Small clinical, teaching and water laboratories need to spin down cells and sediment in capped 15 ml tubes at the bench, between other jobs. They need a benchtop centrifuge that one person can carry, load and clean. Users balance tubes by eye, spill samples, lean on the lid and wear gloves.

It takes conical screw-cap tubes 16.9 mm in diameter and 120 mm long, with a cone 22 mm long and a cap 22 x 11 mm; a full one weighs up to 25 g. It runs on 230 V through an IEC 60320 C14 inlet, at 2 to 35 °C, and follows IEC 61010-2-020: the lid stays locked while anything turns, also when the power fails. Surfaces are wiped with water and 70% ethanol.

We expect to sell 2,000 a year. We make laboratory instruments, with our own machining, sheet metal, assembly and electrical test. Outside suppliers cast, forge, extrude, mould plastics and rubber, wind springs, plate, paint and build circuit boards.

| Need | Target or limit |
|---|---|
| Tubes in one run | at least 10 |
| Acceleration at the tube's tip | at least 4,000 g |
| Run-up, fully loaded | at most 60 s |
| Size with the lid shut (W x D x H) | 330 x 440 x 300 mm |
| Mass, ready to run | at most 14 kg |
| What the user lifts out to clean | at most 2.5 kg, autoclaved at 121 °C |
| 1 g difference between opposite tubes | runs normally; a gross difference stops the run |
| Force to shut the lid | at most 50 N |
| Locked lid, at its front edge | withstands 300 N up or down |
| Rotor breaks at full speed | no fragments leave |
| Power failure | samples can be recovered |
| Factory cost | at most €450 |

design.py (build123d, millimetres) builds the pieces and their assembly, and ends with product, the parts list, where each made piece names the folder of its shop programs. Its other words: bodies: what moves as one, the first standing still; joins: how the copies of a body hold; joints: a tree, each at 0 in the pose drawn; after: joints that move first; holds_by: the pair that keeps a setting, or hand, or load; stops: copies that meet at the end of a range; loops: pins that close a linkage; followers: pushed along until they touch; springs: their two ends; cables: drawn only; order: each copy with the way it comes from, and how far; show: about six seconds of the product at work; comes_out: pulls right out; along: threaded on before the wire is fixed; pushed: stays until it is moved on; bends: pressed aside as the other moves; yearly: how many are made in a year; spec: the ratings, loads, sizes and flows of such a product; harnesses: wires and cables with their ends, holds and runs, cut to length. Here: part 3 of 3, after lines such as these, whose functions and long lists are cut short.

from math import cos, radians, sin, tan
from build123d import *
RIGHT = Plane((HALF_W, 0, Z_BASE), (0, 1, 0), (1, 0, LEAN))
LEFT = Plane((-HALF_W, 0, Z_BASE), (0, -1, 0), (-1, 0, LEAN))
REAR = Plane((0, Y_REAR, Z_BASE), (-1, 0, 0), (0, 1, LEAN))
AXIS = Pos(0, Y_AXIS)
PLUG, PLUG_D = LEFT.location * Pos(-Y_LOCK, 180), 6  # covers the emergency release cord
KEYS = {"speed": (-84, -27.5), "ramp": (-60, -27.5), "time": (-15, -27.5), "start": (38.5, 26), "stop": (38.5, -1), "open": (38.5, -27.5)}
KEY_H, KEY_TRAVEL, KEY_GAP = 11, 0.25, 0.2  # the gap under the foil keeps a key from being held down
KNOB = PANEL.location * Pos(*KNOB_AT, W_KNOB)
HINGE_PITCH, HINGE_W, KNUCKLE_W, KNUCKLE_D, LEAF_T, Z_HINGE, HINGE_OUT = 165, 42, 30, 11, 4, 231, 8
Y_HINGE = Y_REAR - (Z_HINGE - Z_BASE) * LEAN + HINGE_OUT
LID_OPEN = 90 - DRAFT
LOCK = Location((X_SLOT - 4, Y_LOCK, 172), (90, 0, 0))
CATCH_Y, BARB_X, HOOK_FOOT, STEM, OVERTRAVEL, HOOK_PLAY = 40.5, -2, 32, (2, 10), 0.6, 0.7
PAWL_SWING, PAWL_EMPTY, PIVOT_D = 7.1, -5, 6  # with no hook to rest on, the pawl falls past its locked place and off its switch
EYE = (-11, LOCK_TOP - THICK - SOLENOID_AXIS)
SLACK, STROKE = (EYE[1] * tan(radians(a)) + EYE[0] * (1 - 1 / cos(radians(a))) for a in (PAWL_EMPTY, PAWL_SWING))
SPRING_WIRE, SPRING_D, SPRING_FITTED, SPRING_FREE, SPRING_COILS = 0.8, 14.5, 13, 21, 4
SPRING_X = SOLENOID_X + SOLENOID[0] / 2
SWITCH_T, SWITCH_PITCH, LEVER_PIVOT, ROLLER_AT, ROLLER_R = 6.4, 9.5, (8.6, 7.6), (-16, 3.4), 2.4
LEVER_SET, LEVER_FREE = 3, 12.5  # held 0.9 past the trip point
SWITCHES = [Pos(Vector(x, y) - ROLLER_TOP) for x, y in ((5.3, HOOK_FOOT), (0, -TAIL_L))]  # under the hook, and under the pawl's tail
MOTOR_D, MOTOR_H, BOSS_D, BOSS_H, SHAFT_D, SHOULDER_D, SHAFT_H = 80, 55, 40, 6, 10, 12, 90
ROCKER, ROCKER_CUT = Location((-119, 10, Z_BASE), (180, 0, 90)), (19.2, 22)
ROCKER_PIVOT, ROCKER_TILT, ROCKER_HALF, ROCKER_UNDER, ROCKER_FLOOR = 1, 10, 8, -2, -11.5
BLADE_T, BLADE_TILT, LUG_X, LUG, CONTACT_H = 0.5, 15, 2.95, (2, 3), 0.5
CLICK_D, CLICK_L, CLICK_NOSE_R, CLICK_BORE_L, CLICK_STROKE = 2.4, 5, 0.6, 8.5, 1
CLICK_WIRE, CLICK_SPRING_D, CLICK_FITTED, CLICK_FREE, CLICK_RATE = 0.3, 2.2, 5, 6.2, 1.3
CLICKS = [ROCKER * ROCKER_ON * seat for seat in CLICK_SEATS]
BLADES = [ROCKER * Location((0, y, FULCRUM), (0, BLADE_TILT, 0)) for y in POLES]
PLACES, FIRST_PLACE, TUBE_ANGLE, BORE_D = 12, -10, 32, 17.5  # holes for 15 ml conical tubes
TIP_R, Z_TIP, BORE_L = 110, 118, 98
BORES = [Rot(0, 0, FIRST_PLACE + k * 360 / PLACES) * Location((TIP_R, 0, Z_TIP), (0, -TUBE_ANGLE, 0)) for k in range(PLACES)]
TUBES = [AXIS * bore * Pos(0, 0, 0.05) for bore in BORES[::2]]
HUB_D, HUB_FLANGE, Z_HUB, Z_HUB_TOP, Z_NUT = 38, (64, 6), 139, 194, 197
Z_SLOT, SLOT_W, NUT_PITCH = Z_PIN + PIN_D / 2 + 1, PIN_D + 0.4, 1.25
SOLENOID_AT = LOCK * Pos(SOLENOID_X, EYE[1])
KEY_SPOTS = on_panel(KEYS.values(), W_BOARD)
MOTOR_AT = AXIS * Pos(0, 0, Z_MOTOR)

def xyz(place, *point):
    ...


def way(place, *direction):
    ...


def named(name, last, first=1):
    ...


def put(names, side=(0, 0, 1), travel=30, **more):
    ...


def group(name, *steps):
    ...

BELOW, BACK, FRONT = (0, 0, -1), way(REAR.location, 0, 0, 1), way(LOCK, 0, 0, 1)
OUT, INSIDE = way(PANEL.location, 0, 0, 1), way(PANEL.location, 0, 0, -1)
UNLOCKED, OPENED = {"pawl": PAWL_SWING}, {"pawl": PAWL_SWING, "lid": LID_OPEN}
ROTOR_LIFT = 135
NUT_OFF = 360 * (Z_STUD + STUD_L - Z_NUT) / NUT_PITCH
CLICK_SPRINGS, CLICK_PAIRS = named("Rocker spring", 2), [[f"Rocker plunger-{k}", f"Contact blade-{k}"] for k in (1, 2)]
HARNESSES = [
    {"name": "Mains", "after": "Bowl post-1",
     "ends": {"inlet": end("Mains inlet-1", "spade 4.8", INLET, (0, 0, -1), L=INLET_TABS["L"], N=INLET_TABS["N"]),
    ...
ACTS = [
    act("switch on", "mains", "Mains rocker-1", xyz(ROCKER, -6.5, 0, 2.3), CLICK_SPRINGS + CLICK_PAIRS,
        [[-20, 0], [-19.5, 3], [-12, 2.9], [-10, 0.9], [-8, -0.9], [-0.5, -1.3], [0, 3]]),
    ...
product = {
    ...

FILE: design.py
    "bodies": {
        "frame": [],
        "lid": ["Lid shell-1", "Lid plate-1", "Sight glass-1", "Striker plate-1", "Hook-1", *named("Lid screw", 2), *named("Lid nut", 6), *named("Striker screw", 2),
                *named("Striker washer", 2), *named("Lid leaf", 2), *named("Leaf screw", 4)],
        "spindle": ["Motor shaft-1", "Drive cone-1", "Drive pin-1"],
        "rotor": ["Rotor-1", "Rotor hub-1", "Hub cap-1", *named("Hub screw", 3), *named("Tube seat", PLACES)],
        "nut": ["Rotor nut-1"], "pawl": ["Pawl-1"], "plunger": ["Plunger-1", "Plunger pin-1"],
        "knob": ["Knob-1", "Knob ring-1", "Encoder shaft-1"], "rocker": ["Mains rocker-1"], "hook lever": ["Switch lever-1"], "pawl lever": ["Switch lever-2"],
        **{f"{body} {k}": [copy] for k, pair in enumerate(CLICK_PAIRS, 1) for body, copy in zip(("click", "blade"), pair)},
        **{f"tube {k}": [f"Tube-{k}", f"Tube cap-{k}"] for k in range(1, len(TUBES) + 1)},
        **{f"{key} key": [f"Key stem-{k}"] for k, key in enumerate(KEYS, 1)}},
    "joins": [
        *[[name, "Base-1", "press"] for name in named("Foot nut", 4) + named("Wall nut", 8) + named("Base nut", 8) + named("Standoff", 4) + named("Earth stud", 2)],
        *[[name, f"Ring leg-{k // 2 + 1}", "press"] for k, name in enumerate(named("Leg nut", 6))],
        *[[name, "Lock frame-1", "press"] for name in named("Frame nut", 4)],
        *[[name, "Base-1", "glue"] for name in named("Tie mount", 2)],
        *[[name, "Lid plate-1", "press"] for name in named("Lid nut", 6)],
        *[[name, "Guard ring-1", "weld"] for name in named("Ring leg", 3)],  # MIG fillets
        *[[name, "Display board-1", "solder"] for name in named("Key switch", 6) + ["Encoder-1", "Speed display-1", "Time display-1"]],
        *[[name, "Motor-1", "glue"] for name in named("Motor screw", 4)], *[[name, "Motor plate-1", "glue"] for name in named("Sensor screw", 2)],  # thread locker
        *[[name, "Rotor-1", "weld"] for name in named("Tube seat", PLACES)],
        ["Hook-1", "Striker plate-1", "weld"],  # TIG
        *[[name, "Fascia-1", "glue"] for name in ("Key foil-1", "Display window-1", "Fascia gasket-1")], ["Key foil-1", "Display window-1", "glue"],
        ["Lid plate-1", "Lid shell-1", "glue"], ["Sight glass-1", "Lid shell-1", "glue"], ["Rim seal-1", "Bowl-1", "snap"], ["Motor boot-1", "Bowl-1", "press"],
        ["Drive cone-1", "Motor shaft-1", "press"], ["Drive pin-1", "Drive cone-1", "press"], ["Drive pin-1", "Motor shaft-1", "press"],
        ["Rotor hub-1", "Rotor-1", "press"], ["Hub cap-1", "Rotor-1", "press"], ["Knob-1", "Encoder shaft-1", "press"], ["Knob ring-1", "Knob-1", "clamp"],
        ["Earth stud-3", "Motor plate-1", "press"], ["Plunger pin-1", "Plunger-1", "press"], ["Release plug-1", "Housing-1", "snap"], ["Mains switch-1", "Base-1", "snap"]],
    "joints": [
        {"name": "pawl", "type": "hinge", "on": "frame", "moves": "pawl", "at": xyz(LOCK, 0, 0, 0), "axis": FRONT, "range": [PAWL_EMPTY, PAWL_SWING], "after": {"lid": LID_OPEN}},
        {"name": "solenoid", "type": "slide", "on": "frame", "moves": "plunger", "at": xyz(SOLENOID_AT, 0, 0, 0), "axis": [-1, 0, 0], "range": [round(SLACK, 2), round(STROKE, 2)]},
        {"name": "lid", "type": "hinge", "on": "frame", "moves": "lid", "at": [0, Y_HINGE, Z_HINGE], "axis": [-1, 0, 0], "range": [0, LID_OPEN], "after": UNLOCKED,
         "holds_by": ["Wall leaf-1", "Lid leaf-1"]},  # a hand presses it 0.1 degrees further, until the hook's heel meets the lock frame
        {"name": "spin", "type": "hinge", "on": "frame", "moves": "spindle", "at": xyz(MOTOR_AT, 0, 0, MOTOR_H), "axis": [0, 0, 1]},
        {"name": "rotor nut", "type": "screw", "on": "spindle", "moves": "nut", "at": xyz(AXIS, 0, 0, Z_NUT), "axis": [0, 0, 1], "pitch": NUT_PITCH,
         "range": [0, NUT_OFF], "comes_out": True, "after": OPENED},
        {"name": "rotor lift", "type": "slide", "on": "spindle", "moves": "rotor", "at": xyz(AXIS, 0, 0, Z_HUB), "axis": [0, 0, 1], "range": [0, ROTOR_LIFT], "comes_out": True, "holds_by": "hand",
         "after": {**OPENED, "rotor nut": NUT_OFF}},
        *[{"name": f"tube {k}", "type": "slide", "on": "rotor", "moves": f"tube {k}", "at": xyz(tube, 0, 0, BORE_L), "axis": way(tube, 0, 0, 1), "range": [0, BORE_L + 2],
           "comes_out": True, "holds_by": "hand", "after": OPENED} for k, tube in enumerate(TUBES, 1)],
        {"name": "knob", "type": "hinge", "on": "frame", "moves": "knob", "at": xyz(KNOB, 0, 0, 0), "axis": INSIDE},
        {"name": "mains", "type": "hinge", "on": "frame", "moves": "rocker", "at": xyz(ROCKER, 0, 0, ROCKER_PIVOT), "axis": way(ROCKER, 0, -1, 0), "range": [-2 * ROCKER_TILT, 0]},
        *[{"name": f"click {k}", "type": "slide", "on": "rocker", "moves": f"click {k}", "at": xyz(at, 0, 0, CLICK_FITTED), "axis": way(at, 0, 0, -1), "range": [0, CLICK_STROKE]}
          for k, at in enumerate(CLICKS, 1)],
        *[{"name": f"blade {k}", "type": "hinge", "on": "frame", "moves": f"blade {k}", "at": xyz(at, 0, 0, 0), "axis": way(ROCKER, 0, -1, 0), "range": [0, 2 * BLADE_TILT]}
          for k, at in enumerate(BLADES, 1)],
        *[{"name": name, "type": "hinge", "on": "frame", "moves": name, "at": xyz(LOCK * at, *LEVER_PIVOT, 0), "axis": FRONT, "range": [round(LEVER_SET - LEVER_FREE, 1), 0]}
          for name, at in zip(("hook lever", "pawl lever"), SWITCHES)],
        *[{"name": f"{key} key", "type": "slide", "on": "frame", "moves": f"{key} key", "at": xyz(at, 0, 0, 3), "axis": INSIDE, "range": [0, KEY_TRAVEL]}
          for key, at in zip(KEYS, KEY_SPOTS)]],
    "stops": [{"joint": "pawl", "at": PAWL_EMPTY, "between": ["Pawl-1", "Stop screw-1"]}, {"joint": "solenoid", "at": round(STROKE, 2), "between": ["Plunger-1", "Solenoid-1"]},
              {"joint": "lid", "at": LID_OPEN, "between": ["Lid leaf-1", "Wall leaf-1"]},
              *[{"joint": "mains", "at": at, "between": ["Mains rocker-1", "Mains switch-1"]} for at in (-2 * ROCKER_TILT, 0)]],
    "loops": [{"between": ["pawl", "plunger"], "type": "slot", "at": xyz(LOCK, *EYE, 0), "axis": FRONT, "along": [0, 0, 1]}],
    "followers": [{"joint": "hook lever", "between": ["Switch lever-1", "Hook-1"], "toward": -1}, {"joint": "pawl lever", "between": ["Switch lever-2", "Pawl-1"], "toward": -1},
                  *[{"joint": f"blade {k}", "between": [f"Contact blade-{k}", "Mains rocker-1"], "pushed": True} for k in (1, 2)],
                  *[{"joint": f"click {k}", "between": pair, "toward": -1} for k, pair in enumerate(CLICK_PAIRS, 1)]],
    "springs": [{"copy": "Pawl spring-1", "from": ["frame", xyz(LOCK, SPRING_X, EYE[1], 0)], "to": ["plunger", xyz(LOCK, SPRING_X + SPRING_FITTED, EYE[1], 0)]},
                *[{"copy": f"Rocker spring-{k}", "from": ["rocker", xyz(at, 0, 0, 0)], "to": [f"click {k}", xyz(at, 0, 0, CLICK_FITTED)]} for k, at in enumerate(CLICKS, 1)]],
    "bends": [["Rim seal-1", "Lid plate-1"]],
    # The release cord is knotted in the side plug and in the plunger's tail; 60 of slack let the plug come out before it pulls
    "cables": [{"d": 1, "finish": "red nylon", "through": [["frame", xyz(PLUG, 0, 0, -1), [1, 0, 0]], ["frame", xyz(SOLENOID_AT, -74, -52, 0), [1, 0, 0]],
                                                           ["plunger", xyz(SOLENOID_AT, -34, 0, 0), [1, 0, 0]]]}],
    "harnesses": HARNESSES,
    "order": [
        put("Base-1"), put(named("Foot nut", 4)), put(named("Wall nut", 8), way(REAR.location, 0, 0, -1)), put(named("Base nut", 2), way(RIGHT.location, 0, 0, -1)),
        put(named("Base nut", 4, 3), way(LEFT.location, 0, 0, -1)), put(named("Base nut", 6, 5), way(REAR.location, 0, 0, -1)),
        put(named("Base nut", 8, 7) + named("Standoff", 4) + named("Earth stud", 2), BELOW), put(named("Tie mount", 2)), put(named("Foot", 4) + named("Foot stud", 4), BELOW),
        put("Mains inlet-1", BACK, 50), put(named("Inlet screw", 2), BACK), put(["Mains switch-1", "Mains rocker-1", *CLICK_SPRINGS, *sum(CLICK_PAIRS, [])], BELOW),
        put("Power supply-1"), put(named("Supply screw", 4), BELOW), put("Control board-1"), put(named("Board screw", 4)), put("Brake resistor-1"), put(named("Resistor screw", 2)),
        put(named("Mount post", 3)), put(named("Mount washer", 3), BELOW), put(named("Mount screw", 3), BELOW), put(named("Mount rubber", 3) + named("Mount plate", 3) + named("Mount stud", 3)),
        group("drive", put(["Motor-1", "Motor shaft-1"]), put("Drive cone-1"), put("Drive pin-1", (1, 0, 0), 45),
              group("plate", put("Motor plate-1"), put("Earth stud-3", BELOW)), put("@plate", BELOW), put(named("Motor screw", 4), BELOW), put("Imbalance sensor-1"), put(named("Sensor screw", 2))),
        put("@drive"), put(named("Mount washer", 6, 4) + named("Earth washer", 3)), put(named("Mount screw", 6, 4)),
        put(named("Bowl post", 3)), put(named("Post screw", 3), BELOW), put(named("Earth nut", 3)),
        group("guard", put("Guard ring-1"), put(named("Ring leg", 3), BELOW), put(named("Leg nut", 6))), put("@guard", travel=210), put(named("Leg screw", 6), BELOW),
        group("cover", put("Housing-1"),
              group("lock", put("Lock frame-1"), put(named("Frame nut", 2), BELOW, 10), put(named("Frame nut", 4, 3), travel=10), put(["Stop screw-1", "Pivot washer-1"], FRONT),
                    put(named("Lock switch", 2) + named("Switch lever", 2), FRONT), put(named("Switch screw", 4), FRONT),
                    put("Pawl-1", FRONT), put("Pivot screw-1", FRONT), put("Pivot nut-1", (0, 1, 0)),
                    group("actuator", put("Plunger-1"), put("Pawl spring-1", (-1, 0, 0), 70), put("Solenoid-1", (-1, 0, 0), 70)), put("@actuator", (-1, 0, 0)),
                    put(named("Solenoid screw", 2)), put("Plunger pin-1", FRONT)),
              put("@lock", BELOW, 210), put(named("Deck screw", 2)), put("Release plug-1", way(PLUG, 0, 0, 1)),
              group("panel", put("Display board-1"),
                    put(named("Key switch", 6) + named("Key stem", 6) + ["Encoder-1", "Encoder shaft-1", "Speed display-1", "Time display-1"], OUT),
                    put("Fascia-1", OUT), put(named("Display screw", 6), INSIDE), put("Fascia gasket-1", INSIDE), put("Display window-1", OUT), put("Key foil-1", OUT),
                    group("knob", put("Knob-1"), put("Knob ring-1", INSIDE)), put("@knob", OUT)),
              put("@panel", (0, -1, 0), 60), put(named("Fascia screw", 4), INSIDE)),
        put("@cover", travel=210), put(named("Leg screw", 8, 7), BELOW),
        put(named("Side screw", 2), way(RIGHT.location, 0, 0, 1)), put(named("Side screw", 4, 3), way(LEFT.location, 0, 0, 1)),
        group("chamber", put("Bowl-1"), put("Rim seal-1")), put("@chamber", travel=215),
        put(named("Sealing washer", 3), travel=160), put(named("Post screw", 6, 4), travel=170), put("Motor boot-1", travel=160),
        group("rotor", put("Rotor-1"), *[put(f"Tube seat-{k}", way(bore, 0, 0, 1), 110) for k, bore in enumerate(BORES, 1)],
              put("Rotor hub-1", BELOW, 90), put("Hub cap-1"), put(named("Hub screw", 3), travel=50)),
        put("@rotor", travel=ROTOR_LIFT), put("Rotor nut-1"),
        *[put([f"Tube-{k}", f"Tube cap-{k}"], way(tube, 0, 0, 1), 110) for k, tube in enumerate(TUBES, 1)],
        group("lid", put("Lid plate-1"), put(named("Lid nut", 6)), group("striker", put("Striker plate-1"), put("Hook-1", BELOW)), put("@striker", BELOW),
              put(named("Striker washer", 2), BELOW), put(named("Striker screw", 2), BELOW), put(named("Lid leaf", 2) + named("Wall leaf", 2), BELOW), put(named("Leaf screw", 4), BELOW),
              group("shell", put("Lid shell-1"), put("Sight glass-1", BELOW)), put("@shell"), put(named("Lid screw", 2), BELOW)),
        put("@lid", travel=60, aside={name: [BARB_X - STEM[0] - 0.3, 0, 0] for name in ("Pawl-1", "Plunger-1", "Plunger pin-1")}), put(named("Hinge screw", 8), BACK)],
    "show": [{"light": True, "seconds": 0.2}, {"move": {"open key": KEY_TRAVEL, "pawl": PAWL_SWING}, "seconds": 0.4}, {"move": {"open key": 0, "lid": LID_OPEN}, "seconds": 1.3},
             {"move": {"pawl": PAWL_EMPTY, "spin": 180}, "seconds": 0.8}, {"move": {"tube 1": 70}, "seconds": 0.6}, {"move": {"tube 1": 0}, "seconds": 0.6},
             {"move": {"lid": 3, "pawl": PAWL_SWING}, "seconds": 0.9}, {"move": {"lid": 0}, "seconds": 0.2},
             {"move": {"pawl": 0, "knob": 120}, "seconds": 0.4}, {"move": {"spin": 1800}, "seconds": 1.2, "steady": True}],
    "spec": {
        "size": [291, 392, 266], "grams": 12200, "volts": 230, "watts": 100, "rpm": 6000, "rcf": 4427, "range_c": [2, 35],
        "mates": [["Rotor-1", "tube 15 hole"]], "wetted": ["Tube-1", "Rotor-1", "Tube seat-1"], "meets": ["water", "ethanol", "autoclave"],
        "acts": ACTS,
        "work": [{"drive": "solenoid", "by": "motor", "out": "pawl", "travel": PAWL_SWING - PAWL_EMPTY, "newtons": 500, "rated": 35}]},
}
